**Background**

Dentists often numb a single tooth by pressing anaesthetic into the ligament round its root. The tissue is tight, so this takes a small dose at high pressure through a fine needle. With an ordinary cartridge syringe the thumb has to push so hard that the needle wanders. Dental practices need a reusable, pen-shaped syringe for this injection. Aspiration is not needed.

**Goals**

- Held like a pen and worked by one hand, with the needle still.
- Given in equal doses of 0.05 to 0.07 ml.
- At least 2.5 MPa in the cartridge from 25 N at the finger.
- At least 1.6 ml delivered from each cartridge without reloading.
- One push of at most 50 N relieves a cartridge at working pressure.
- The needle reaches back teeth without the barrel lying on the front ones.
- At least 30 mm of the cartridge is visible from both sides.
- If the glass bursts, its splinters stay inside.

**Constraints**

- Takes 1.8 ml glass cartridges: 8.7 mm outside, 6.85 mm bore, 63 to 65 mm long.
- Takes double-ended needles of 0.3 and 0.4 mm on M6 x 0.75 hubs.
- At most 175 mm long and 120 g.
- A strong hand may press with 50 N anywhere; nothing may bend or let go.
- Cleaned and steam sterilised at 134 °C after each patient, with no closed hollows.
- Life: 10,000 cartridge changes and 100,000 doses.
- Gloved hands change the cartridge without tools.
- 3,000 a year. It is a professional instrument in the upper middle of the market: cost matters, but less than reliability.

**Design reasoning**

## What the ligament asks of the finger

The bung's area is π/4 × 6.85² = 36.9 mm², so 2.5 MPa needs 92 N on the plunger. A dose of 0.05 to 0.07 ml is 1.36 to 1.90 mm of travel.

| Drive | At 2.5 MPa | Result |
|---|---|---|
| Thumb on the rod | 92 N of thumb | the needle wanders |
| Screw, 1.6 mm lead | one turn a dose | takes a second hand, and about 30 turns back |
| Lever and ratchet | under 25 N | chosen |

The lever lies along the barrel, under the index finger. I set the rack's pitch at 1.6 mm: 1.6 × 36.9 = 0.059 ml. A 1.9 mm pitch would also meet the dose, but its longer pawl stroke costs about a sixth of the pressure.

## Force through the lever

The lever reaches 71 mm from its pivot. The drive pawl's pin sits 11 mm from the pivot, and the rack moves 12.7 mm per radian at the start of the push and 11.0 at the end. The return spring takes 1 to 2 N at the finger.

- At 25 N, the weakest point is the start: 24 × 71 / 12.7 = 134 N. I allow a seventh for friction, which leaves about 115 N, or 3.1 MPa.
- At 50 N, the strongest point is the end: 48 × 71 / 11.0 = 310 N, or some 270 N after friction. I size the thrust path for 290 N.

## One tooth, never none or two

The lever swings 13.5° until its cheeks meet the collar. That carries the pawl's tip 2.7 mm, or 1.7 pitches: enough to let the holding pawl drop behind the next tooth, and 0.5 mm short of taking two. Every full stroke ends at the same place, so each adds exactly one pitch.

The rack's steep faces lean 15°. The lines from the pawls' tips to their pins rise at least 16°, so the load draws the pawls in without help from friction, yet a push can free them.

One rack tooth is left out, so the drive idles after 31 strokes (49.6 mm). The holding pawl has two teeth, and one holds while the gap passes the other. A guide screw's plain tip runs in a closed groove under the rod. It keeps the rack upright and allows 51 mm of free travel, so it never takes the thrust.

## Letting the pressure go

A knob on the holding pawl rocks it 8.5°. Its long nose first lifts the idle drive pawl, then its own teeth leave the rack. With the needle up, the plunger falls back.

At 115 to 120 N and a friction of 0.15, the teeth and pin resist with about 215 N·mm and the spring with 38. A knob set straight on the leaning stem would have an arm of 6.4 mm when pressed square to the barrel and only 4.5 mm along the stem. That would take 40 and 56 N, and up to three times as much on dry pawls. So the knob stands on a tongue, 14 mm behind the stem. Its arms are 20.1 and 18.5 mm, which takes 13 and 14 N, and it sinks 3 mm.

## Loading and catching the glass

A threaded holder would need several turns in gloves. A bayonet needs 30°. Two pins enter hooked slots in the collar and drop behind a 0.2 mm nib; a wave washer holds them there with 13 N. Pushing the holder in 0.3 mm frees it.

From cartridge seat to body face is 65.4 mm. That leaves 0.4 mm beyond the longest cartridge, and 0.1 mm while the holder is pushed in.

Two opposed windows, 35 mm long, show the cartridge. A slit, clear 0.5 mm sleeve lines the 10 mm chamber down to 9 mm. It covers the windows, and its slit lies behind solid metal.

## A needle that leaves at an angle

A straight nose gives the needle a straight path but lays the barrel over the front teeth. I tilt the nipple 20° away from the lever. The needle's rear end then has to bend: a funnel leads it into a guide 0.8 mm wide, which turns it back towards the axis. This is the price of the reach.

## Pieces for 3,000 a year

At this volume, bar work on CNC lathes suits most pieces.

| Piece | Material | Process and what it asks |
|---|---|---|
| Body, tail, collar, nipple | 303 | turned and milled; thread reliefs, slots a cutter fits |
| Holder, bayonet pins | 304 | turned; weldable grade, since the pins are laser-welded |
| Sleeve | PPSU | cut from film, rolled warm; open seam |
| Lever | 304 sheet, 1 mm | laser-cut blank, pressed; holes made after forming |
| Plunger | 420 | rack milled, hardened, ground |
| Drive pawl | 420 | milled from bar, hardened; one outline |
| Holding pawl | 420 | investment cast for its bent stem; working faces milled |
| Knob | 304 | milled from bar in one with its tongue, brazed to the stem before the pawl is hardened |
| Plunger head | 303 | turned, drilled through, pressed on |
| Pawl pins, pivot and guide screws | 420 | turned, hardened; pins and pivot shoulders ground |
| Lever spring, pawl spring | 301 | bent strip; coiled 0.5 mm wire |

Body and tail are separate. Together they would need a 5 mm bore some 79 mm deep, or 16 diameters; the body alone needs 49 mm. Pressed seats are knurled or welded as well, against loosening in steam. Body, tail, holder and nipple get a thin black PVD coat.

The only bought part is the wave washer: crest to crest, three turns, 12.6 x 10.6 x 0.35 mm. It is ordered to size.

## Putting it together

1. Press the collar on the body, its slots aligned with the pivots.
2. Press the head on the plunger and slide it in from the front. Wind the washer down through the collar's 12 mm mouth into its groove. Fit the guide screw, then the tail.
3. Braze knob and holding pawl and harden them as one; lay them in the slot and press in the pin.
4. Weld the leaf spring into the lever, add drive pawl, pawl spring and pin, and fit the lever with both pivot screws.
5. Weld the pins into the holder, press in the nipple, slide in the sleeve, and twist the holder on.

## Against the brief

| Target | Verdict |
|---|---|
| 0.05 to 0.07 ml | met: 0.059 ml a full stroke |
| 2.5 MPa from 25 N | met by calculation: 3.1 MPa at the weakest point, with the finger at the lever's tip, and 2.5 MPa about 58 mm from the pivot; friction to be tested |
| 1.6 ml a cartridge | needs 43.4 of the 49.6 mm; met if the bung of a 63 mm cartridge sits no deeper than 3.8 mm, which is to be measured |
| Relief under 50 N | met by calculation, with the finger on the knob's middle: at most 14 N oiled and 41 N dry; the dry figure to be measured; missed on the front rim of a dry knob, at 62 N |
| Back teeth, one hand, gloves | to be tested |
| 30 mm visible | met: 35 mm, both sides |
| Splinters | to be tested by bursting cartridges |
| Cartridge and hub | met at nominal size: 9.0 mm bore, 65.4 mm long, but the tolerances on the last 0.1 mm must be added up; M6 x 0.75 |
| Needles of 0.3 and 0.4 mm | pass the 0.8 mm guide; bending to be tested |
| 175 mm, 120 g | length met: 158 mm; about 109 g estimated, to be weighed |
| 50 N hand | to be tested: bayonet pins 45 MPa and holding pin 80 MPa in shear; in bending, holding pin 145 × 1.7 / 0.345 ≈ 715 MPa, drive pawl pin 165 × 5 / 1.07 ≈ 770 MPa and knob's tenon, with the finger on the knob's rear rim, 50 × 20.25 / 2.4 ≈ 420 MPa; the slot's edge then stops the knob with 50 × 27 / 6.3 ≈ 215 N. Worst is the open lever lifted at its tip: its heel loads the holding pin with 50 × 71 / 7.0 ≈ 507 N, or 254 × 1.7 / 0.345 ≈ 1,250 MPa, so the lever needs a stop on the body unless the hardened pin is shown to bear it |
| Steam, 134 °C | rust on 303 and 420 and creep of the sleeve to be tested over repeated cycles; slots and a tail drain let steam into the bore. Blind holes would close off two small pockets, behind the plunger head's stud and the knob's tenon, so both holes go right through and are filled by stud and tenon, whose ends show. The thread reliefs under the tail's and pivot screws' shoulders and the guide screw's head, and the gap round the nipple's tapered foot, are still closed and must be vented or filled. Cleaning is untested; the plunger comes out once the guide screw is undone |
| Life | to be tested |
| Cost | not costed; needs quotes at 3,000 a year |

Weak spots; the first waits on a measured release, the second on its burst tests, and the rest are open too:

- **Dry pawls.** Release could take three times the force, so they must be kept oiled. The knob's shorter arm, 18.5 mm, is sized for the day they are not: 3 × (215 + 38) / 18.5 ≈ 41 N, to be measured on dry pawls. Pressed on its front rim, the knob would then take 3 × (215 + 38) / 12.25 ≈ 62 N. That is over the limit, so the rim must be cut back 3 mm in front.
- **No pressure limiter.** A 50 N squeeze can put 290 / 36.9 = 7.9 MPa into the glass. The sleeve is the safeguard: before release, cartridges burst at that pressure must leave every splinter inside the syringe, or the sleeve must be made stronger.
- **Collar seat.** Thrust pulls the collar off the body, and only the knurled 0.03 mm press holds it. I estimate about 1,000 N of grip; each one gets a pull test, and if any slips at 290 N the seat must be pinned, since 303 welds badly.
- **Wave washer.** At the holder's stop it sees 3π × 21 × 11.6 / (4 × 1 × 0.35² × 2.5²) ≈ 750 MPa, and more at its edges. Samples go through the life test first.
- **Holding pin.** Its centre is only about 1.1 diameters from the edges of the metal round it. There is no more room between rack and barrel, so the stress in that metal must be worked out before release.
- **Light knob.** The long arm also helps a stray touch: 13 N frees the plunger at working pressure, and 38 / 20.1 ≈ 2 N lifts the holding pawl when it carries no load. A hand that rests on the knob can lose the pressure, so the one-hand test must watch for it; if it happens, the knob needs a guard.

design.py (build123d, millimetres) builds the pieces and their assembly, and ends with product, the parts list, where each made piece names the folder of its shop programs. Its other words: bodies: what moves as one, the first standing still; joins: how the copies of a body hold; joints: a tree, each at 0 in the pose drawn; after: joints that move first; holds_by: the pair that keeps a setting, or hand, or load; flexible: thin and springy; stops: copies that meet at the end of a range; followers: pushed along until they touch; springs: their two ends; order: each copy with the way it comes from, and how far; show: about six seconds of the product at work; stands: false if it is held, hung or bolted down; comes_out: pulls right out; bends: pressed aside as the other moves; yearly: how many are made in a year; spec: the ratings, loads, sizes and flows of such a product; turn: leaves its place by turning; tolerances: datums, sizes and fits that matter, by piece.

FILE: design.py
"""Pen-style lever syringe for 1.8 ml dental cartridges.

A squeeze of the lever makes the drive pawl push the plunger's rack on; the holding pawl keeps one tooth of that, which is 0.059 ml.
A torsion spring presses both pawls down, and a leaf spring lifts the lever. After 31 clicks the drive pawl idles where a tooth is left out.
The knob rocks the holding pawl: its nose first lifts the idle drive pawl, then its teeth let go, and the plunger is free.
"""
from math import atan2, cos, pi, radians, sin, tan

from build123d import *


# x runs from the collar's mouth toward the tail. Outlines are lists of corners: (x, y) or (x, y, rounding).
BARREL_R, COLLAR_R = 6.25, 7.25
RUN, PAWL_PLAY = 0.05, 0.15  # play of running fits, and of the hardened pawls on their pins
PRESS, PIN_PRESS = 0.03, 0.02  # interference; against steam, each pressed seat is also knurled or welded
PIN_D, CROWN = 2, 0.6
PIN_R = (PIN_D + PIN_PRESS) / 2
POINT = tan(radians(20))  # depth of a 140 degree drill point, per radius
FLANKS = Plane.XZ, Plane.XZ.rotated((180, 0, 0))

# Collar and bayonet
COLLAR_STEP, COLLAR_L, STEP_R = 15.8, 19.5, 6.7
MOUTH_BORE, COLLAR_BORE, BODY_X = 12, 11.5, 14.4  # for the holder; for the body, whose face seats the wave washer
WASHER_OD, WASHER_ID, WASHER_T, WASHER_H = 12.6, 10.6, 0.35, 2.2  # 2.7 high when free; it pushes the holder out with 13 N
WASHER_TURNS, WASHER_WAVES = 3, 2.5  # waves a turn; it winds down to pass the collar's mouth, and springs open in its groove
WASHER_GROOVE = [(x, WASHER_OD / 2 + 0.05) for x in (BODY_X - 2.9, BODY_X + 0.1)]  # centres it and keeps it in the collar
COLLAR_OUTSIDE = [(0, COLLAR_R, 0.2), (COLLAR_STEP, COLLAR_R, 0.8), (COLLAR_STEP + 0.5, STEP_R, 0.5), (COLLAR_L, STEP_R, 0.2)]
BAYONET_X, BAYONET_TURN, BAYONET_PIN_L = 2.9, 30, 2.15
BAYONET_PIN = [(0, PIN_D / 2 - 0.25), (0.25, PIN_R), (BAYONET_PIN_L, PIN_R, 0.4)]  # its chamfer takes the weld
HOOK_END, POCKET_SIDE, NIB_SIDE, HOOK_LIP, HOOK_TOP = -2.85, -1.15, -0.85, 0.3, 2.95  # across the slot
NIB, PUSH = 0.2, 0.3  # washer and thrust hold the pin in a pocket behind the nib; the holder is pushed in to pass it
HOOK_X, HOOK_BACK, HOOK_R = BAYONET_X - PIN_R, 4.3, 1

# Holder
SEAT_X, CHAMBER_D, SLEEVE_T = -51, 10, 0.5  # sleeved to 9 for the 1.8 ml dental cartridge: 8.7 outside, 6.85 bore, up to 65 long
SPIGOT_END, SPIGOT_R = BODY_X - WASHER_H, (MOUTH_BORE - RUN) / 2
SLEEVE_L, SLEEVE_R, SLEEVE_WRAP = 63, CHAMBER_D / 2 + 0.04, 350  # the slit splinter guard springs open against the chamber
NOSE_X, NOSE_R, NOSE_ROUND, NOSE_ANGLE = -61, 5.4, 2.2, 20
HOLDER_OUTSIDE = [(NOSE_X, NOSE_R), (-45, BARREL_R, 250), (-12, BARREL_R, 20), (-1.8, COLLAR_R, 10), (-PUSH, COLLAR_R, 0.2)]
HOLDER_SPIGOT = [(-PUSH, SPIGOT_R), (SPIGOT_END - 0.5, SPIGOT_R), (SPIGOT_END, SPIGOT_R - 0.2)]
WINDOW_X, WINDOW_L, WINDOW_W, BEVEL_Y, BEVEL = -28.8, 35, 6.3, 5.2, 30
NEEDLE_D, ELBOW_X, FUNNEL_D = 0.8, -54.6, 1.4  # from the elbow to the seat, this guide bends the needle on to the axis
SOCKET_D, SOCKET_DEPTH = 4.5, 3.3  # its flat floor lies at the elbow
NOSE_FACE = Pos(ELBOW_X, 0, 0) * Rot(0, -NOSE_ANGLE, 0) * Pos(-SOCKET_DEPTH, 0, 0)

# Nipple, from the nose's face
NIPPLE_D, NIPPLE_PITCH, NIPPLE_L = 6, 0.75, 3.3  # M6 x 0.75, the thread of dental needle hubs
NIPPLE_BORE, NIPPLE_MOUTH, SHANK_R = 1, 2, (SOCKET_D + PRESS) / 2  # the shank is pressed down on the socket's floor
NIPPLE_OUTSIDE = [(-NIPPLE_L, NIPPLE_D / 2 - 0.5), (0.5 - NIPPLE_L, NIPPLE_D / 2), (-0.4, NIPPLE_D / 2), (-0.1, NIPPLE_D / 2 - 0.3),
                  (-0.1, SHANK_R), (SOCKET_DEPTH - 0.8, SHANK_R), (SOCKET_DEPTH, SHANK_R - 0.2)]

# Body
BODY_END, SLOT_W, SLOT_REAR = 63.5, 4.4, 54.3  # the slot's rear end stops the knob
SLOT_FRONT, BORE_D, RECESS_D, RECESS_X = 17.4, 5, 6.5, 19.1
SEAT_R = (COLLAR_BORE + PRESS) / 2  # pressed into the collar
BODY_SPIGOT = [(BODY_X, SEAT_R - 0.15), (BODY_X + 0.4, SEAT_R), (COLLAR_L, SEAT_R)]
BODY_OUTSIDE = [(COLLAR_L, BARREL_R), (BODY_END, BARREL_R, 1.1)]

# Tail, from its shoulder
TAIL_R, TAIL_L, TAIL_FOOT = 4.4, 32.5, 5.1
TAIL_THREAD, TAIL_PITCH, TAIL_SCREWED, TAIL_TAPPED, TAIL_DRILLED = 8, 0.75, 9.2, 10.4, 11.7
TAIL_BORE, TAIL_DEPTH, DRAIN_D, RELIEF_L, RELIEF_R = 5.3, 29.5, 1.5, 1.2, 3.5
TAIL_SPIGOT = [(-TAIL_SCREWED, RELIEF_R), (0.5 - TAIL_SCREWED, TAIL_THREAD / 2), (-RELIEF_L, TAIL_THREAD / 2),
               (-RELIEF_L, RELIEF_R), (0, RELIEF_R)]
TAIL_OUTSIDE = [(0, TAIL_FOOT), (0.2, TAIL_FOOT), (1, TAIL_R, 2), (TAIL_L, TAIL_R, 2.2)]

# Lever, from its pivot, lying level; its cheeks stop on the collar
PIVOT_X, LEVER_OPEN, LEVER_SWING = 41.3, 21, 13.5
SHEET, LEVER_W, LEVER_ROOF, LEVER_ROUND, LEVER_ARCH = 1, 14.8, 9.2, 5, 0.5
LEVER_TIP, TIP_R, TAPER_FROM, TAPER_BLEND = -66.3, 5.1, -13, 100
EYE_R, EYE_ARC, EDGE_MID, EDGE_TIP, HEEL, HEEL_TOP = 3.4, 102, (-26, 0.9), (-72, 4.4), 1.4, (0, 10.5)
DRIVE_PIN, DRIVE_PIN_D, DRIVE_PIN_L = (-9.2, 6.1), 2.2, 15
DRIVE_PAWL_PIN = [(end * DRIVE_PIN_L / 2, (DRIVE_PIN_D + PIN_PRESS) / 2, CROWN) for end in (-1, 1)]

# Lever spring, from the front of its tab; its forked foot stands on the body on both sides of the slot
LEAF_AT, LEAF_T, LEAF_W, LEAF_R, LEAF_FORK, FORK_L = Pos(-62, 0, 5.83) * Rot(0, -4.9, 0), 0.5, 7.5, 2, 4.7, 10
LEAF_RUNS, LEAF_BENDS = (8, 32, 2.3, 1), (-12.4, -34, 75)  # tab, arm, shin and toe, and the degrees between them
LEAF_PRELOAD = 6  # degrees by which the arm is bent further than it sits: 3.5 N on the foot, 7 N when squeezed

# Pivot screws and guide screw, from the face that seats on the body
SCREW_D, SCREW_PITCH, NECK_L, NECK_R = 2.5, 0.45, 0.9, 0.95  # M2.5
SCREW_SEAT, SCREW_L = 5.4, 2.8  # the seat's distance from the axis keeps the thread off the plunger
SCREW_SHANK = [(-SCREW_L, NECK_R), (0.3 - SCREW_L, SCREW_D / 2), (-NECK_L, SCREW_D / 2), (-NECK_L, NECK_R), (0, NECK_R)]
SCREW_HEAD, HEAD_H, SLIT_W, SLIT_DEPTH = 3.5, 1.1, 1, 0.6
PIVOT_D = 3  # the ground shoulder is piloted in the body and carries the lever
SHOULDER_L, SHOULDER_R = LEVER_W / 2 + 0.2 - SCREW_SEAT, (PIVOT_D - 0.03) / 2
GUIDE_X, GUIDE_SINK, DOG_L = 31, SCREW_HEAD + 0.2, 0.8  # with the guide screw out, the plunger comes out for cleaning

# Plunger, from the seat of its head
HEAD_D, HEAD_L, HEAD_HOLE = 6, 4.5, 2.5  # it enters a cartridge's mouth of 6.55 that lies 0.25 off centre
ROD_X, ROD_L, ROD_R, TRAVEL = BODY_X + HEAD_L, 73.4, (BORE_D - RUN) / 2, 51
PITCH, TEETH, CLICKS, CREST, ROOT, FIRST_TOOTH = 1.6, 44, 31, 1.7, 1.15, 21.55
RAMP, LEAN = 23, 15  # degrees: the faces lean less than the line to either pawl's pin, so the pawls hold, yet let go under load
TOOTH_ROOTS = [FIRST_TOOTH - ROD_X + tooth * PITCH for tooth in range(TEETH)]
GROOVE_W, GROOVE_FLOOR = 2 * NECK_R + 0.1, -1.65  # keeps the plunger upright and captive; the drive ends short of its end
GROOVE_X, GROOVE_L = GUIDE_X - ROD_X + TRAVEL / 2, TRAVEL + GROOVE_W
STUD_L, STUD_R = HEAD_L, (HEAD_HOLE + PRESS) / 2  # it fills the head's hole right through, which leaves no closed pocket
ROD_OUTSIDE = [(-STUD_L, STUD_R - 0.15), (0.3 - STUD_L, STUD_R), (0, STUD_R), (0, ROD_R), (ROD_L - 0.5, ROD_R), (ROD_L, ROD_R - 0.5)]
HEAD_OUTSIDE = [(-HEAD_L, HEAD_D / 2, 0.5), (0, HEAD_D / 2, 0.3)]

# Drive pawl, from its pin; a squeeze carries its tip 1.7 pitches, which leaves 0.5 to spare each way
PAWL_W, FORK_W, PAWL_EYE, LAND, PAWL_TIP = 4.2, 2.7, 1.85, 0.2, (-12.4, -8.1)
PAWL_CLAW = [(-9.5, -2.8, 3), (PAWL_TIP[0] + LAND, PAWL_TIP[1]), PAWL_TIP, (-13.3, -5.3, 2.5), (-9.3, 0.5, 7)]
CLAW_LEAVES = (6, 189)  # degrees round the eye
FORK_FLOOR = [(-10, 1.7), (-3, -1.5), (-3, -4)]
PAWL_LIFT = 2.75  # degrees: at rest its tip lies on a tooth's ramp

# Holding pawl, from its pin
HOLD_X, HOLD_Z, HOLD_W, HUB_L, HUB_ROUND = 47.3, 3.6, 4, 1.2, 1.6
HOLD_PIN_D, HOLD_PIN_L = 1.5, 10.5  # midway between the rack and the barrel's skin; its knurled end grips the drilled hole
HOLDING_PAWL_PIN = [(end * HOLD_PIN_L / 2, (HOLD_PIN_D + PIN_PRESS) / 2, CROWN) for end in (-1, 1)]
HEEL_AT = Pos(PIVOT_X - HOLD_X, 0, -HOLD_Z) * Rot(0, LEVER_OPEN, 0) * Pos(HEEL, 0, LEVER_ROOF - SHEET)
HUB_R = HEEL_AT.position.length  # the open lever's heel rests on the hub
HOLD_EYE, TOOTH_H, LIFTER_X = 1.7, 1, -23.7  # the nose reaches under the drive pawl's claw
HUB_RELIEF = [(-8, -HOLD_EYE), (0.7, -HOLD_EYE, 2), (8, 3.5), (8, -8), (-8, -8)]  # clears the rack as it rocks
HOLD_TIP_Z = ROOT + 0.11 - HOLD_Z
HOLD_TIPS = [FIRST_TOOTH + tooth * PITCH + 0.05 - HOLD_X for tooth in (11, 12)]  # near the pin; one holds while the rack's gap passes the other
HOLD_TEETH = [corner for x in HOLD_TIPS for corner in ((x - TOOTH_H * tan(radians(LEAN)), HOLD_TIP_Z + TOOTH_H), (x, HOLD_TIP_Z), (x + LAND, HOLD_TIP_Z))]
TOOTH_FOOT = HOLD_TIPS[-1] + LAND - HOLD_EYE - HOLD_TIP_Z  # the teeth's backs slope 45 degrees
HOLD_ARM = [(0, -HOLD_EYE), (0, 2.2), (-13, 0.2), (LIFTER_X, -0.1, 0.6), (LIFTER_X, HOLD_TIP_Z + TOOTH_H, 0.5)]
STEM_D, STEM_BEND, STEM_LEAN, STEM_FOOT, STEM_RISE = 3.8, 5.5, 8, 1.6, 1.2
STEM_END = Pos(0, 0, STEM_FOOT + STEM_BEND) * Rot(0, STEM_LEAN, 0) * Pos(STEM_BEND, 0, STEM_RISE) * Rot(0, -90, 0)

# Knob
KNOB_SWING, KNOB_R, KNOB_H = 8.5, 6.25, 4.8
KNOB_BACK, TONGUE_W, TONGUE_T = 14, 6, 3  # the knob stands on a tongue behind the stem, which gives the finger its arm
KNOB_OUTSIDE = [(1.8, KNOB_R, 0.4), (3.8, KNOB_R, 0.5), (KNOB_H, 2.8, 16)]
TENON_D, TENON_L, KNOB_HOLE = 2.9, TONGUE_T, 3  # brazed; the tenon fills the tongue's hole right through

# Torsion spring, in the drive pawl's fork
WIRE, COIL_R, COILS, COIL_PITCH = 0.5, 1.55, 4, 0.52
PRELOAD = 22  # degrees by which fitting winds it up; a squeeze adds 23, which makes 1000 MPa
FRONT_LEG, FRONT_DROP, REAR_LEG, REAR_DROP, TOE_R, TOE_ANGLE, TOE_L = 6.5, -20, 6.5, 21.4, 1.3, 45, 1.2
WRAP = 360 * COILS - FRONT_DROP - REAR_DROP
COIL_L = COIL_PITCH * WRAP / 360


def outline(corners):
    """A face through the corners, rounded where they have a radius."""
    with BuildSketch(mode=Mode.PRIVATE) as face:
        with BuildLine():
            Polyline([corner[:2] for corner in corners], close=True)
        make_face()
        for x, y, radius in (corner for corner in corners if len(corner) == 3):
            fillet(face.vertices().sort_by_distance((x, y, 0))[0], radius)
    return face.sketch


def turned(corners, bore=0):
    """The solid that the corners (x, radius) sweep about X."""
    with BuildPart(mode=Mode.PRIVATE) as bar:
        revolve(outline([(corners[0][0], bore / 2), *corners, (corners[-1][0], bore / 2)]).faces(), Axis.X)
    return bar.part


def drilled(d, mouth, bottom):
    """A blind hole along X, with the drill's point."""
    point = d / 2 * POINT * (1 if bottom > mouth else -1)
    return revolve(outline([(mouth, 0), (mouth, d / 2), (bottom, d / 2), (bottom + point, 0)]).faces(), Axis.X, mode=Mode.PRIVATE)


def funnel(d, mouth):
    """A 60 degree cone that narrows along X."""
    return revolve(outline([(mouth, 0), (mouth, d / 2), (mouth + d / 2 / tan(radians(30)), 0)]).faces(), Axis.X, mode=Mode.PRIVATE)


def make_holder():
    with BuildPart() as holder:
        add(turned(HOLDER_OUTSIDE + HOLDER_SPIGOT))
        nose = Plane(NOSE_FACE * Location(Plane.YZ))
        split(bisect_by=nose)
        fillet(holder.faces().filter_by(nose).sort_by(Axis.X)[0].edges(), NOSE_ROUND)
        add(turned([(SEAT_X, CHAMBER_D / 2), (SPIGOT_END, CHAMBER_D / 2)]), mode=Mode.SUBTRACT)
        add(turned([(NOSE_X, NEEDLE_D / 2), (SEAT_X, NEEDLE_D / 2)]), mode=Mode.SUBTRACT)
        add(NOSE_FACE * turned([(-1, SOCKET_D / 2), (SOCKET_DEPTH, SOCKET_D / 2)]), mode=Mode.SUBTRACT)
        add(NOSE_FACE * funnel(FUNNEL_D, SOCKET_DEPTH), mode=Mode.SUBTRACT)
        with BuildSketch(Plane.XZ):
            with Locations((WINDOW_X, 0)):
                SlotOverall(WINDOW_L, WINDOW_W)
            with Locations((BAYONET_X, 0)):
                Circle(PIN_D / 2)
        extrude(amount=COLLAR_R, both=True, mode=Mode.SUBTRACT)
        with BuildSketch(*[side.offset(BEVEL_Y) for side in FLANKS]), Locations((WINDOW_X, 0)):
            SlotOverall(WINDOW_L, WINDOW_W)
        extrude(amount=COLLAR_R - BEVEL_Y, taper=-BEVEL, mode=Mode.SUBTRACT)
    return holder.part


def make_sleeve():
    with BuildPart() as sleeve:
        with BuildSketch(), Locations((SLEEVE_L / 2, SLEEVE_R - SLEEVE_T / 2)):
            Rectangle(SLEEVE_L, SLEEVE_T)
        revolve(axis=Axis.X, revolution_arc=SLEEVE_WRAP)
    return sleeve.part


def make_nipple():
    with BuildPart() as nipple:
        add(turned(NIPPLE_OUTSIDE, NIPPLE_BORE))
        add(funnel(NIPPLE_MOUTH, -NIPPLE_L), mode=Mode.SUBTRACT)
    return nipple.part


def make_wave_washer():
    """Flat wire wound crest to crest; the waves of its end turns run out level on the seats."""
    top, layer = WASHER_H - WASHER_T, WASHER_T + 0.01
    rise = (top - layer) / (WASHER_TURNS - 1)

    def rim(d, turn):
        trough, crest = layer + rise * (turn - 1) if turn > 1 else 0, rise * turn if turn < WASHER_TURNS - 1 else top
        return d / 2 * cos(2 * pi * turn), d / 2 * sin(2 * pi * turn), trough + (crest - trough) * sin(pi * WASHER_WAVES * turn) ** 2

    rims = [Edge.make_spline([rim(d, a / 360) for a in range(0, 360 * WASHER_TURNS + 1, 9)]) for d in (WASHER_ID, WASHER_OD)]
    with BuildPart() as washer:
        extrude(Face.make_surface_from_curves(*rims), amount=WASHER_T, dir=(0, 0, 1))
    return washer.part


def make_bayonet_pin():
    return turned(BAYONET_PIN)


def hook_outline():
    """The bayonet slot, seen from half way round its turn."""
    return outline([(-2, HOOK_LIP), (HOOK_X + NIB, HOOK_LIP, 0.4), (HOOK_X + NIB, NIB_SIDE), (HOOK_X, POCKET_SIDE, HOOK_R), (HOOK_X, HOOK_END, HOOK_R),
                    (HOOK_BACK, HOOK_END, HOOK_R), (HOOK_BACK, HOOK_TOP, 1.5), (-2, HOOK_TOP)])


def make_collar():
    with BuildPart() as collar:
        add(turned(COLLAR_OUTSIDE, COLLAR_BORE))
        add(turned([(0, MOUTH_BORE / 2), (WASHER_GROOVE[0][0], MOUTH_BORE / 2), *WASHER_GROOVE]), mode=Mode.SUBTRACT)
        with BuildSketch(*[Plane.XZ.rotated((side - BAYONET_TURN / 2, 0, 0)) for side in (0, 180)]):
            add(hook_outline())
        extrude(amount=2 * COLLAR_R, mode=Mode.SUBTRACT)
    return collar.part


def make_body():
    with BuildPart() as body:
        add(turned(BODY_SPIGOT + BODY_OUTSIDE, BORE_D))
        add(turned([(BODY_X, RECESS_D / 2), (RECESS_X, RECESS_D / 2)]), mode=Mode.SUBTRACT)
        add(drilled(TAIL_THREAD - TAIL_PITCH, BODY_END, BODY_END - TAIL_DRILLED), mode=Mode.SUBTRACT)
        add(turned([(BODY_END - TAIL_TAPPED, TAIL_THREAD / 2), (BODY_END, TAIL_THREAD / 2)]), mode=Mode.SUBTRACT)
        with BuildSketch(), Locations(((SLOT_FRONT + SLOT_REAR) / 2, 0)):
            SlotOverall(SLOT_REAR - SLOT_FRONT, SLOT_W)
        extrude(amount=BARREL_R, mode=Mode.SUBTRACT)
        with Locations(Plane.XZ), Locations((HOLD_X, HOLD_Z)):
            Hole(HOLD_PIN_D / 2)
        for side in FLANKS:
            with Locations(side.offset(BARREL_R)), Locations((PIVOT_X, 0)):
                CounterBoreHole(SCREW_D / 2, PIVOT_D / 2, BARREL_R - SCREW_SEAT, BARREL_R)
        with Locations(Pos(GUIDE_X, 0, -BARREL_R) * Rot(180, 0, 0)):
            CounterBoreHole(SCREW_D / 2, GUIDE_SINK / 2, BARREL_R - SCREW_SEAT, BARREL_R)
    return body.part


def make_tail():
    with BuildPart() as tail:
        add(turned(TAIL_SPIGOT + TAIL_OUTSIDE, DRAIN_D))
        add(drilled(TAIL_BORE, -TAIL_SCREWED, TAIL_DEPTH), mode=Mode.SUBTRACT)
    return tail.part


def lever_form(inset, depth):
    """The lever's arch, filled, that far inside its skin and down to that depth."""
    half, tip, rear = LEVER_W / 2 - inset, TIP_R - inset, 4 * EYE_R
    taper = atan2(LEVER_W / 2 - TIP_R, TAPER_FROM - LEVER_TIP)
    with BuildPart(mode=Mode.PRIVATE) as form:
        with BuildSketch(Plane.XY.offset(-depth)) as plan:
            with BuildLine():
                Polyline((LEVER_TIP, tip), (TAPER_FROM, half), (rear, half), (rear, -half), (TAPER_FROM, -half), (LEVER_TIP, -tip))
                TangentArc((LEVER_TIP, -tip), (LEVER_TIP, tip), tangent=(-cos(taper), sin(taper)))
            make_face()
            fillet(plan.vertices().group_by(Axis.X)[-2], TAPER_BLEND - inset)
        extrude(amount=depth + 2 * LEVER_ROOF, dir=(0, 0, 1))
        roof = Edge.make_three_point_arc((HEEL, LEVER_ROOF), ((HEEL + LEVER_TIP) / 2, LEVER_ROOF + LEVER_ARCH), (LEVER_TIP, LEVER_ROOF))
        with BuildSketch(Plane.XZ), Locations(roof.arc_center):
            Circle(roof.radius - inset)
        extrude(amount=LEVER_W, both=True, mode=Mode.INTERSECT)
        fillet(form.faces().sort_by(Axis.Z)[-1].edges().sort_by(Axis.X)[:-1], LEVER_ROUND - inset)
    return form.part

def make_lever():
    with BuildPart() as lever:
        add(lever_form(0, 2 * EYE_R))
        add(lever_form(SHEET, 2 * EYE_R), mode=Mode.SUBTRACT)
        with BuildSketch(Plane.XZ):
            with BuildLine():
                eye = CenterArc((0, 0), EYE_R, -EYE_ARC, EYE_ARC)
                ThreePointArc(eye @ 0, EDGE_MID, EDGE_TIP)
                heel = ThreePointArc(eye @ 1, (HEEL, LEVER_ROOF - SHEET), HEEL_TOP)
                Polyline(EDGE_TIP, (EDGE_TIP[0], HEEL_TOP[1]), heel @ 1)
            make_face()
        extrude(amount=LEVER_W, both=True, mode=Mode.INTERSECT)
        with Locations(Plane.XZ):
            Hole(PIVOT_D / 2)
            with Locations(DRIVE_PIN):
                Hole(DRIVE_PIN_D / 2)
    return lever.part


def leaf_underside():
    with BuildLine(mode=Mode.PRIVATE) as side:
        run = Line((0, 0), (LEAF_RUNS[0], 0))
        for angle, length in zip(LEAF_BENDS, LEAF_RUNS[1:]):
            bend = JernArc(run @ 1, run % 1, LEAF_R + LEAF_T * (angle > 0), angle)
            run = Line(bend @ 1, bend @ 1 + bend % 1 * length)
    return Plane.XZ * side.wire()


def make_lever_spring():
    side = leaf_underside()
    with BuildPart() as leaf:
        with BuildSketch(Plane.YZ):
            Rectangle(LEAF_W, LEAF_T, align=(Align.CENTER, Align.MIN))
        sweep(path=side)
        with BuildSketch(), Locations(((side @ 1).X, 0)):
            SlotOverall(2 * FORK_L, LEAF_FORK)
        extrude(amount=FORK_L, both=True, mode=Mode.SUBTRACT)
    return leaf.part


def screw_head(under):
    return [(under, SCREW_HEAD / 2), (under + 0.55, SCREW_HEAD / 2, 0.3), (under + HEAD_H, 0.8, 1.8)]

def slotted(corners):
    with BuildPart(mode=Mode.PRIVATE) as screw:
        add(turned(corners))
        with Locations((corners[-1][0], 0, 0)):
            Box(2 * SLIT_DEPTH, SLIT_W, 2 * SCREW_HEAD, mode=Mode.SUBTRACT)
    return screw.part


def make_pivot_screw():
    return slotted([*SCREW_SHANK, (0, SHOULDER_R), (SHOULDER_L, SHOULDER_R), *screw_head(SHOULDER_L)])


def make_guide_screw():
    return slotted([(-SCREW_L - DOG_L, NECK_R), *SCREW_SHANK, *screw_head(0)])


def make_plunger():
    with BuildPart() as plunger:
        add(turned(ROD_OUTSIDE))
        split(bisect_by=Plane.XY.offset(CREST), keep=Keep.BOTTOM)
        with BuildSketch(Plane.XZ):
            rise = CREST - ROOT
            with Locations([(x, ROOT) for x in TOOTH_ROOTS]):
                Polygon((0, 0), (rise / tan(radians(RAMP)), rise), (-rise * tan(radians(LEAN)), rise), align=None)
            with Locations((TOOTH_ROOTS[CLICKS - 1], ROOT)):  # the tooth that is left out
                Rectangle(PITCH, rise, align=Align.MIN)
        extrude(amount=BORE_D, both=True, mode=Mode.SUBTRACT)
        with BuildSketch(Plane.XY.offset(GROOVE_FLOOR)), Locations((GROOVE_X, 0)):
            SlotOverall(GROOVE_L, GROOVE_W)
        extrude(amount=-BORE_D, mode=Mode.SUBTRACT)
    return plunger.part


def make_plunger_head():
    return turned(HEAD_OUTSIDE, HEAD_HOLE)


def drive_pawl_outline():
    with BuildSketch(mode=Mode.PRIVATE) as side:
        eye = [(PAWL_EYE * sin(radians(a)), -PAWL_EYE * cos(radians(a))) for a in CLAW_LEAVES]
        add(outline([eye[0], *PAWL_CLAW, eye[1]]))
        Circle(PAWL_EYE)
    return side.sketch


def make_drive_pawl():
    with BuildPart() as pawl:
        with BuildSketch(Plane.XZ):
            add(drive_pawl_outline())
            Circle((DRIVE_PIN_D + PAWL_PLAY) / 2, mode=Mode.SUBTRACT)
        extrude(amount=PAWL_W / 2, both=True)
        with BuildSketch(Plane.XZ):
            add(outline([*FORK_FLOOR, (3, -4), (3, 3), (FORK_FLOOR[0][0], 3)]))
        extrude(amount=FORK_W / 2, both=True, mode=Mode.SUBTRACT)
    return pawl.part


def make_holding_pawl():
    with BuildPart() as pawl:
        with BuildSketch(Plane.XZ), Locations((HUB_L / 2, 0)):
            SlotCenterToCenter(HUB_L, 2 * HUB_R)
        extrude(amount=HOLD_W / 2, both=True)
        fillet([edge for side in pawl.faces().filter_by(Axis.Y) for edge in side.edges()], HUB_ROUND)
        with BuildSketch(Plane.XZ):
            add(outline(HUB_RELIEF))
        extrude(amount=HOLD_W, both=True, mode=Mode.SUBTRACT)
        with BuildSketch(Plane.XZ):
            add(outline([*HOLD_ARM, *HOLD_TEETH, (TOOTH_FOOT, -HOLD_EYE)]))
        extrude(amount=HOLD_W / 2, both=True)
        with BuildLine(Plane.XZ) as path:
            bend = JernArc((0, STEM_FOOT), (1, 0), STEM_BEND, 90 - STEM_LEAN)
        with BuildSketch(Plane(bend @ 0, z_dir=bend % 0)):
            Circle(STEM_D / 2)
        sweep(path=path.line)
        add(STEM_END * turned([(-STEM_RISE, STEM_D / 2), (0, STEM_D / 2), (0, TENON_D / 2), (TENON_L, TENON_D / 2)]))
        with Locations(Plane.XZ):
            Hole((HOLD_PIN_D + PAWL_PLAY) / 2)
    return pawl.part


def make_knob():
    with BuildPart() as knob:
        with BuildSketch(Plane.YZ), Locations((0, -KNOB_BACK / 2)):
            SlotCenterToCenter(KNOB_BACK, TONGUE_W, rotation=90)
        extrude(amount=TONGUE_T)
        fillet(knob.faces().sort_by(Axis.X)[-1].edges(), 0.5)
        add(Pos(0, 0, -KNOB_BACK) * turned(KNOB_OUTSIDE))
        add(turned([(0, KNOB_HOLE / 2), (TONGUE_T, KNOB_HOLE / 2)]), mode=Mode.SUBTRACT)
    return knob.part


def make_pawl_spring():
    with BuildPart() as spring:
        with BuildLine() as wire:
            coil = Helix(COIL_PITCH, COIL_L, COIL_R)
            PolarLine(coil @ 0, FRONT_LEG, -90)
            leg = PolarLine(coil @ 1, REAR_LEG, 90 + WRAP)
            toe = JernArc(leg @ 1, leg % 1, TOE_R, TOE_ANGLE)
            Line(toe @ 1, toe @ 1 + toe % 1 * TOE_L)
        with BuildSketch(Plane((COIL_R, -FRONT_LEG, 0), z_dir=(0, 1, 0))):
            Circle(WIRE / 2)
        sweep(path=wire.line, is_frenet=True)
    return spring.part


def make_drive_pawl_pin():
    return turned(DRIVE_PAWL_PIN)


def make_holding_pawl_pin():
    return turned(HOLDING_PAWL_PIN)


def place(x, z=0, angle=0):
    """A place in the middle plane, turned so that what points to the nose rises."""
    return Pos(x, 0, COLLAR_R + z) * Rot(0, angle, 0)


def at(x, z=0):
    return list(place(x, z).position)


def click(tooth, seconds):
    """One dose: the drive pawl takes up its slack and pushes, the holding pawl climbs and drops, the lever returns and the rack settles."""
    fed = tooth * PITCH
    stages = [({"squeeze": 2.4}, 0.1), ({"squeeze": 8.2, "feed": fed + 1.25, "release": 4.4}, 0.2), ({"squeeze": 10.2, "feed": fed + 1.65}, 0.1),
              ({"release": 0.3}, 0.05), ({"squeeze": LEVER_SWING, "feed": fed + 2.25, "release": 2.5}, 0.15),
              ({"squeeze": 0, "feed": fed + PITCH, "release": 0}, 0.4)]
    return [{"move": move, "seconds": share * seconds, "steady": True} for move, share in stages]


lever_at, holding_at = place(PIVOT_X, 0, LEVER_OPEN), place(HOLD_X, HOLD_Z)
drive_at = Pos((lever_at * Pos(DRIVE_PIN[0], 0, DRIVE_PIN[1])).position)
coil_at = drive_at * Rot(90, 0, 0) * Rot(0, 0, FRONT_DROP - 90) * Pos(0, 0, -COIL_L / 2)
sides = [Rot(turn, 0, 0) * Rot(0, 0, -90) for turn in (0, 180)]

if __name__ == "__main__":
    assembly = Compound(children=[
        place(0) * make_body(),  # Body-1
        place(0) * make_collar(),  # Collar-1
        place(BODY_END) * make_tail(),  # Tail-1
        place(BODY_X, 0, -90) * make_wave_washer(),  # Wave washer-1
        place(0) * make_holder(),  # Holder-1
        place(SEAT_X) * Rot(270 - SLEEVE_WRAP / 2, 0, 0) * make_sleeve(),  # Sleeve-1
        place(0) * NOSE_FACE * make_nipple(),  # Nipple-1
        *[place(BAYONET_X) * side * Pos(CHAMBER_D / 2 + 0.05, 0, 0) * make_bayonet_pin() for side in sides],  # Bayonet pin
        place(ROD_X) * make_plunger(),  # Plunger-1
        place(ROD_X) * make_plunger_head(),  # Plunger head-1
        place(GUIDE_X, -SCREW_SEAT, 90) * make_guide_screw(),  # Guide screw-1
        lever_at * make_lever(),  # Lever-1
        lever_at * LEAF_AT * make_lever_spring(),  # Lever spring-1
        *[lever_at * side * Pos(SCREW_SEAT, 0, 0) * make_pivot_screw() for side in sides],  # Pivot screw
        drive_at * Rot(0, PAWL_LIFT, 0) * make_drive_pawl(),  # Drive pawl-1
        drive_at * sides[0] * make_drive_pawl_pin(),  # Drive pawl pin-1
        coil_at * make_pawl_spring(),  # Pawl spring-1
        holding_at * make_holding_pawl(),  # Holding pawl-1
        holding_at * sides[0] * make_holding_pawl_pin(),  # Holding pawl pin-1
        holding_at * STEM_END * make_knob(),  # Knob-1
    ])

BRIGHT, BLACK = "polished stainless steel", "blackened steel"  # the black is a PVD coat on stainless
SCREW_THREAD = {"male": True, "d": SCREW_D, "pitch": SCREW_PITCH, "from": [-NECK_L, 0, 0], "to": [-SCREW_L, 0, 0]}
product = {
    "name": "Intraligamentary dental syringe",
    "yearly": 3000,
    "pieces": {  # the 303 is cold-drawn bar; tail and pivot screws get a thread lock that bears steam
        "Body": {"folder": "body", "material": "stainless steel 303", "finish": BLACK, "threads": [
            {"male": False, "d": TAIL_THREAD, "pitch": TAIL_PITCH, "from": [BODY_END, 0, 0], "to": [BODY_END - TAIL_TAPPED, 0, 0]},
            *[{"male": False, "d": SCREW_D, "pitch": SCREW_PITCH, "from": [PIVOT_X, side * SCREW_SEAT, 0], "to": [PIVOT_X, side * BORE_D / 2, 0]} for side in (-1, 1)],
            {"male": False, "d": SCREW_D, "pitch": SCREW_PITCH, "from": [GUIDE_X, 0, -SCREW_SEAT], "to": [GUIDE_X, 0, -BORE_D / 2]}]},
        "Collar": {"folder": "collar", "material": "stainless steel 303", "finish": BRIGHT},
        "Tail": {"folder": "tail", "material": "stainless steel 303", "finish": BLACK, "threads": [
            {"male": True, "d": TAIL_THREAD, "pitch": TAIL_PITCH, "from": [-RELIEF_L, 0, 0], "to": [-TAIL_SCREWED, 0, 0]}]},
        "Wave washer": {"bought": "crest-to-crest wave spring washer, 12.6 x 10.6 x 0.35, 3 turns of 2.5 waves, 2.7 free, 13 N at 2.2, deburred, stainless",
                        "material": "stainless spring steel 301", "finish": BRIGHT, "flexible": True},
        "Holder": {"folder": "holder", "material": "stainless steel 304", "finish": BLACK},
        "Sleeve": {"folder": "sleeve", "material": "PPSU", "finish": "dark grey clear", "flexible": True},
        "Nipple": {"folder": "nipple", "material": "stainless steel 303", "finish": BLACK},
        "Bayonet pin": {"folder": "bayonet_pin", "material": "stainless steel 304", "finish": BRIGHT},
        "Plunger": {"folder": "plunger", "material": "stainless steel 420", "finish": BRIGHT},
        "Plunger head": {"folder": "plunger_head", "material": "stainless steel 303", "finish": BRIGHT},
        "Guide screw": {"folder": "guide_screw", "material": "stainless steel 420", "finish": BRIGHT, "threads": [SCREW_THREAD]},
        "Lever": {"folder": "lever", "material": "stainless steel 304", "finish": BRIGHT},
        "Lever spring": {"folder": "lever_spring", "material": "stainless spring steel 301", "finish": BRIGHT, "flexible": True},
        "Pivot screw": {"folder": "pivot_screw", "material": "stainless steel 420", "finish": BRIGHT, "threads": [SCREW_THREAD]},
        "Drive pawl": {"folder": "drive_pawl", "material": "stainless steel 420", "finish": BRIGHT},
        "Drive pawl pin": {"folder": "drive_pawl_pin", "material": "stainless steel 420", "finish": BRIGHT},
        "Pawl spring": {"folder": "pawl_spring", "material": "stainless spring steel 301", "finish": BRIGHT},
        "Holding pawl": {"folder": "holding_pawl", "material": "stainless steel 420", "finish": BRIGHT},
        "Holding pawl pin": {"folder": "holding_pawl_pin", "material": "stainless steel 420", "finish": BRIGHT},
        "Knob": {"folder": "knob", "material": "stainless steel 304", "finish": BRIGHT},
    },
    "bodies": {
        "frame": ["Body-1", "Collar-1", "Wave washer-1", "Tail-1", "Guide screw-1", "Pivot screw-1", "Pivot screw-2", "Holding pawl pin-1"],
        "holder": ["Holder-1", "Sleeve-1", "Nipple-1", "Bayonet pin-1", "Bayonet pin-2"],
        "plunger": ["Plunger-1", "Plunger head-1"],
        "lever": ["Lever-1", "Lever spring-1", "Drive pawl pin-1", "Pawl spring-1"],
        "drive pawl": ["Drive pawl-1"],
        "holding pawl": ["Holding pawl-1", "Knob-1"],
    },
    "joins": [
        ["Collar-1", "Body-1", "press"], ["Nipple-1", "Holder-1", "press"],
        ["Bayonet pin-1", "Holder-1", "weld"], ["Bayonet pin-2", "Holder-1", "weld"],  # pressed against a mandrel, laser-welded flush in the chamber
        ["Lever spring-1", "Lever-1", "weld"],  # by laser, along both edges of the tab's front half
        ["Wave washer-1", "Collar-1", "snap"], ["Sleeve-1", "Holder-1", "press"],
        ["Plunger head-1", "Plunger-1", "press"], ["Drive pawl pin-1", "Lever-1", "press"],
        ["Holding pawl pin-1", "Body-1", "press"],
        ["Knob-1", "Holding pawl-1", "braze"],  # nickel braze in the vacuum furnace; the two are then hardened as one
    ],
    "joints": [
        {"name": "squeeze", "type": "hinge", "on": "frame", "moves": "lever", "at": at(PIVOT_X), "axis": [0, -1, 0], "range": [0, LEVER_SWING]},
        {"name": "drive", "type": "hinge", "on": "lever", "moves": "drive pawl", "at": list(drive_at.position), "axis": [0, 1, 0], "range": [-2, 24]},
        {"name": "release", "type": "hinge", "on": "frame", "moves": "holding pawl", "at": at(HOLD_X, HOLD_Z), "axis": [0, 1, 0], "range": [0, KNOB_SWING]},
        # The drive pawl feeds the plunger and the holding pawl bars only its way back, so only that way needs the knob
        {"name": "feed", "type": "slide", "on": "frame", "moves": "plunger", "at": at(ROD_X), "axis": [-1, 0, 0], "range": [0, TRAVEL],
         "after": {"release": KNOB_SWING}, "holds_by": ["Holding pawl-1", "Plunger-1"]},
        {"name": "bayonet", "type": "turn-slide", "on": "frame", "moves": "holder", "at": at(0), "axis": [-1, 0, 0],
         "range": {"turn": [0, BAYONET_TURN], "slide": [-PUSH, 16]}, "after": {"bayonet.slide": -PUSH, "bayonet.turn": BAYONET_TURN}, "comes_out": True,
         "holds_by": ["Bayonet pin-1", "Collar-1"]},
    ],
    "stops": [
        {"joint": "squeeze", "at": 0, "between": ["Lever-1", "Holding pawl-1"]},
        {"joint": "squeeze", "at": LEVER_SWING, "between": ["Lever-1", "Collar-1"]},
        {"joint": "release", "at": KNOB_SWING, "between": ["Holding pawl-1", "Body-1"]},
        {"joint": "bayonet.slide", "at": -PUSH, "between": ["Holder-1", "Collar-1"]},
        *[{"joint": "feed", "at": end, "between": ["Plunger-1", "Guide screw-1"]} for end in (0, TRAVEL)],
    ],
    "followers": [{"joint": "drive", "between": ["Drive pawl-1", "Plunger-1", "Holding pawl-1"], "toward": -1}],
    "springs": [{"copy": "Pawl spring-1", "from": ["drive pawl", list((coil_at * Pos(COIL_R, -FRONT_LEG, 0)).position)],
                 "to": ["holding pawl", list((coil_at * Rot(0, 0, WRAP) * Pos(COIL_R, REAR_LEG, COIL_L)).position)]},
                {"copy": "Lever spring-1", "from": ["lever", list((lever_at * LEAF_AT * Pos(LEAF_RUNS[0], 0, 0)).position)],
                 "to": ["frame", list((lever_at * LEAF_AT * Pos(leaf_underside() @ 1)).position)]}],
    "bends": [["Wave washer-1", "Holder-1"]],
    "order": [
        {"put": ["Body-1"]},
        {"put": ["Collar-1"], "from": [-1, 0, 0], "travel": 12},  # in a jig that lines its slots up with the pivots
        {"group": "plunger", "steps": [{"put": ["Plunger-1"]}, {"put": ["Plunger head-1"], "from": [-1, 0, 0], "travel": 6}]},
        {"put": ["@plunger"], "from": [-1, 0, 0], "travel": 100},
        {"put": ["Wave washer-1"], "from": [-1, 0, 0], "travel": 18},  # wound down by a tapered fitting sleeve, its ends between the bayonet slots
        {"put": ["Guide screw-1"], "from": [0, 0, -1], "travel": 8},
        {"put": ["Tail-1"], "from": [1, 0, 0], "travel": 45},
        {"group": "release", "steps": [{"put": ["Holding pawl-1"]}, {"put": ["Knob-1"], "from": [sin(radians(STEM_LEAN)), 0, cos(radians(STEM_LEAN))], "travel": 6}]},
        {"put": ["@release"], "from": [0, 0, 1], "travel": 12},
        {"put": ["Holding pawl pin-1"], "from": [0, -1, 0], "travel": 15},
        {"group": "pawl", "steps": [{"put": ["Drive pawl-1"]}, {"put": ["Pawl spring-1"], "from": [0, 0, 1], "travel": 8}]},
        {"group": "lever", "steps": [{"put": ["Lever-1"]}, {"put": ["Lever spring-1"], "from": [0, 0, -1], "travel": 15},
                                     {"put": ["@pawl"], "from": [0, 0, -1], "travel": 20},
                                     {"put": ["Drive pawl pin-1"], "from": [0, -1, 0], "travel": 18}]},
        {"put": ["@lever"], "from": [0, 0, 1], "travel": 25},
        {"put": ["Pivot screw-1"], "from": [0, -1, 0], "travel": 8},
        {"put": ["Pivot screw-2"], "from": [0, 1, 0], "travel": 8},
        {"group": "holder", "steps": [
            {"put": ["Holder-1"]},
            {"put": ["Bayonet pin-1"], "from": [0, -1, 0], "travel": 5}, {"put": ["Bayonet pin-2"], "from": [0, 1, 0], "travel": 5},
            {"put": ["Nipple-1"], "from": [-cos(radians(NOSE_ANGLE)), 0, -sin(radians(NOSE_ANGLE))], "travel": 6},
            {"put": ["Sleeve-1"], "from": [1, 0, 0], "travel": 70}]},
        {"put": ["@holder"], "turn": {"at": at(0), "axis": [-1, 0, 0], "angle": BAYONET_TURN}, "from": [-1, 0, 0], "travel": 20},
    ],
    "show": [step for tooth in range(17) for step in click(tooth, 0.6 if tooth < 2 else 0.25)] + [
        {"move": {"release": KNOB_SWING}, "seconds": 0.4}, {"move": {"feed": 0}, "seconds": 0.6}, {"move": {"release": 0}, "seconds": 0.3}],
    "tolerances": {
        "Collar": {"datums": [[0, 0, COLLAR_R - 0.7], [SPIGOT_END / 2, 0, MOUTH_BORE / 2]],
                   "features": [{"at": [HOOK_X, side * STEP_R, 0], "place": 0.03} for side in (-1, 1)]},
        "Holder": {"datums": [[-PUSH, 0, COLLAR_R - 0.7], [SPIGOT_END / 2, 0, SPIGOT_R]],
                   "features": [{"at": [BAYONET_X, side * (SPIGOT_R - 0.5), 0], "d": PIN_D, "size": "H7", "position": 0.06} for side in (-1, 1)]},
    },
    "stands": False,
    "spec": {"size": [160, None, None], "grams": 109, "mates": [["Nipple-1", "M6x0.75"]], "celsius": [5, 136],
             # A finger's full force, twice that of use, and the thrust that it gives
             "loads": [{"joint": "squeeze", "newtons": 50}, {"joint": "release", "newtons": 50},
                       {"on": "Plunger head-1", "newtons": 290, "way": [1, 0, 0]},
                       {"on": "Holder-1", "newtons": 290, "way": [-1, 0, 0], "at": at(SEAT_X)}],
             # The anaesthetic runs inside the needle, which lies in this passage
             "flows": [{"of": "water", "in": at(SEAT_X - 1), "out": list((place(0) * NOSE_FACE * Pos(1.5 - NIPPLE_L, 0, 0)).position), "bore": 0.65}]},
}
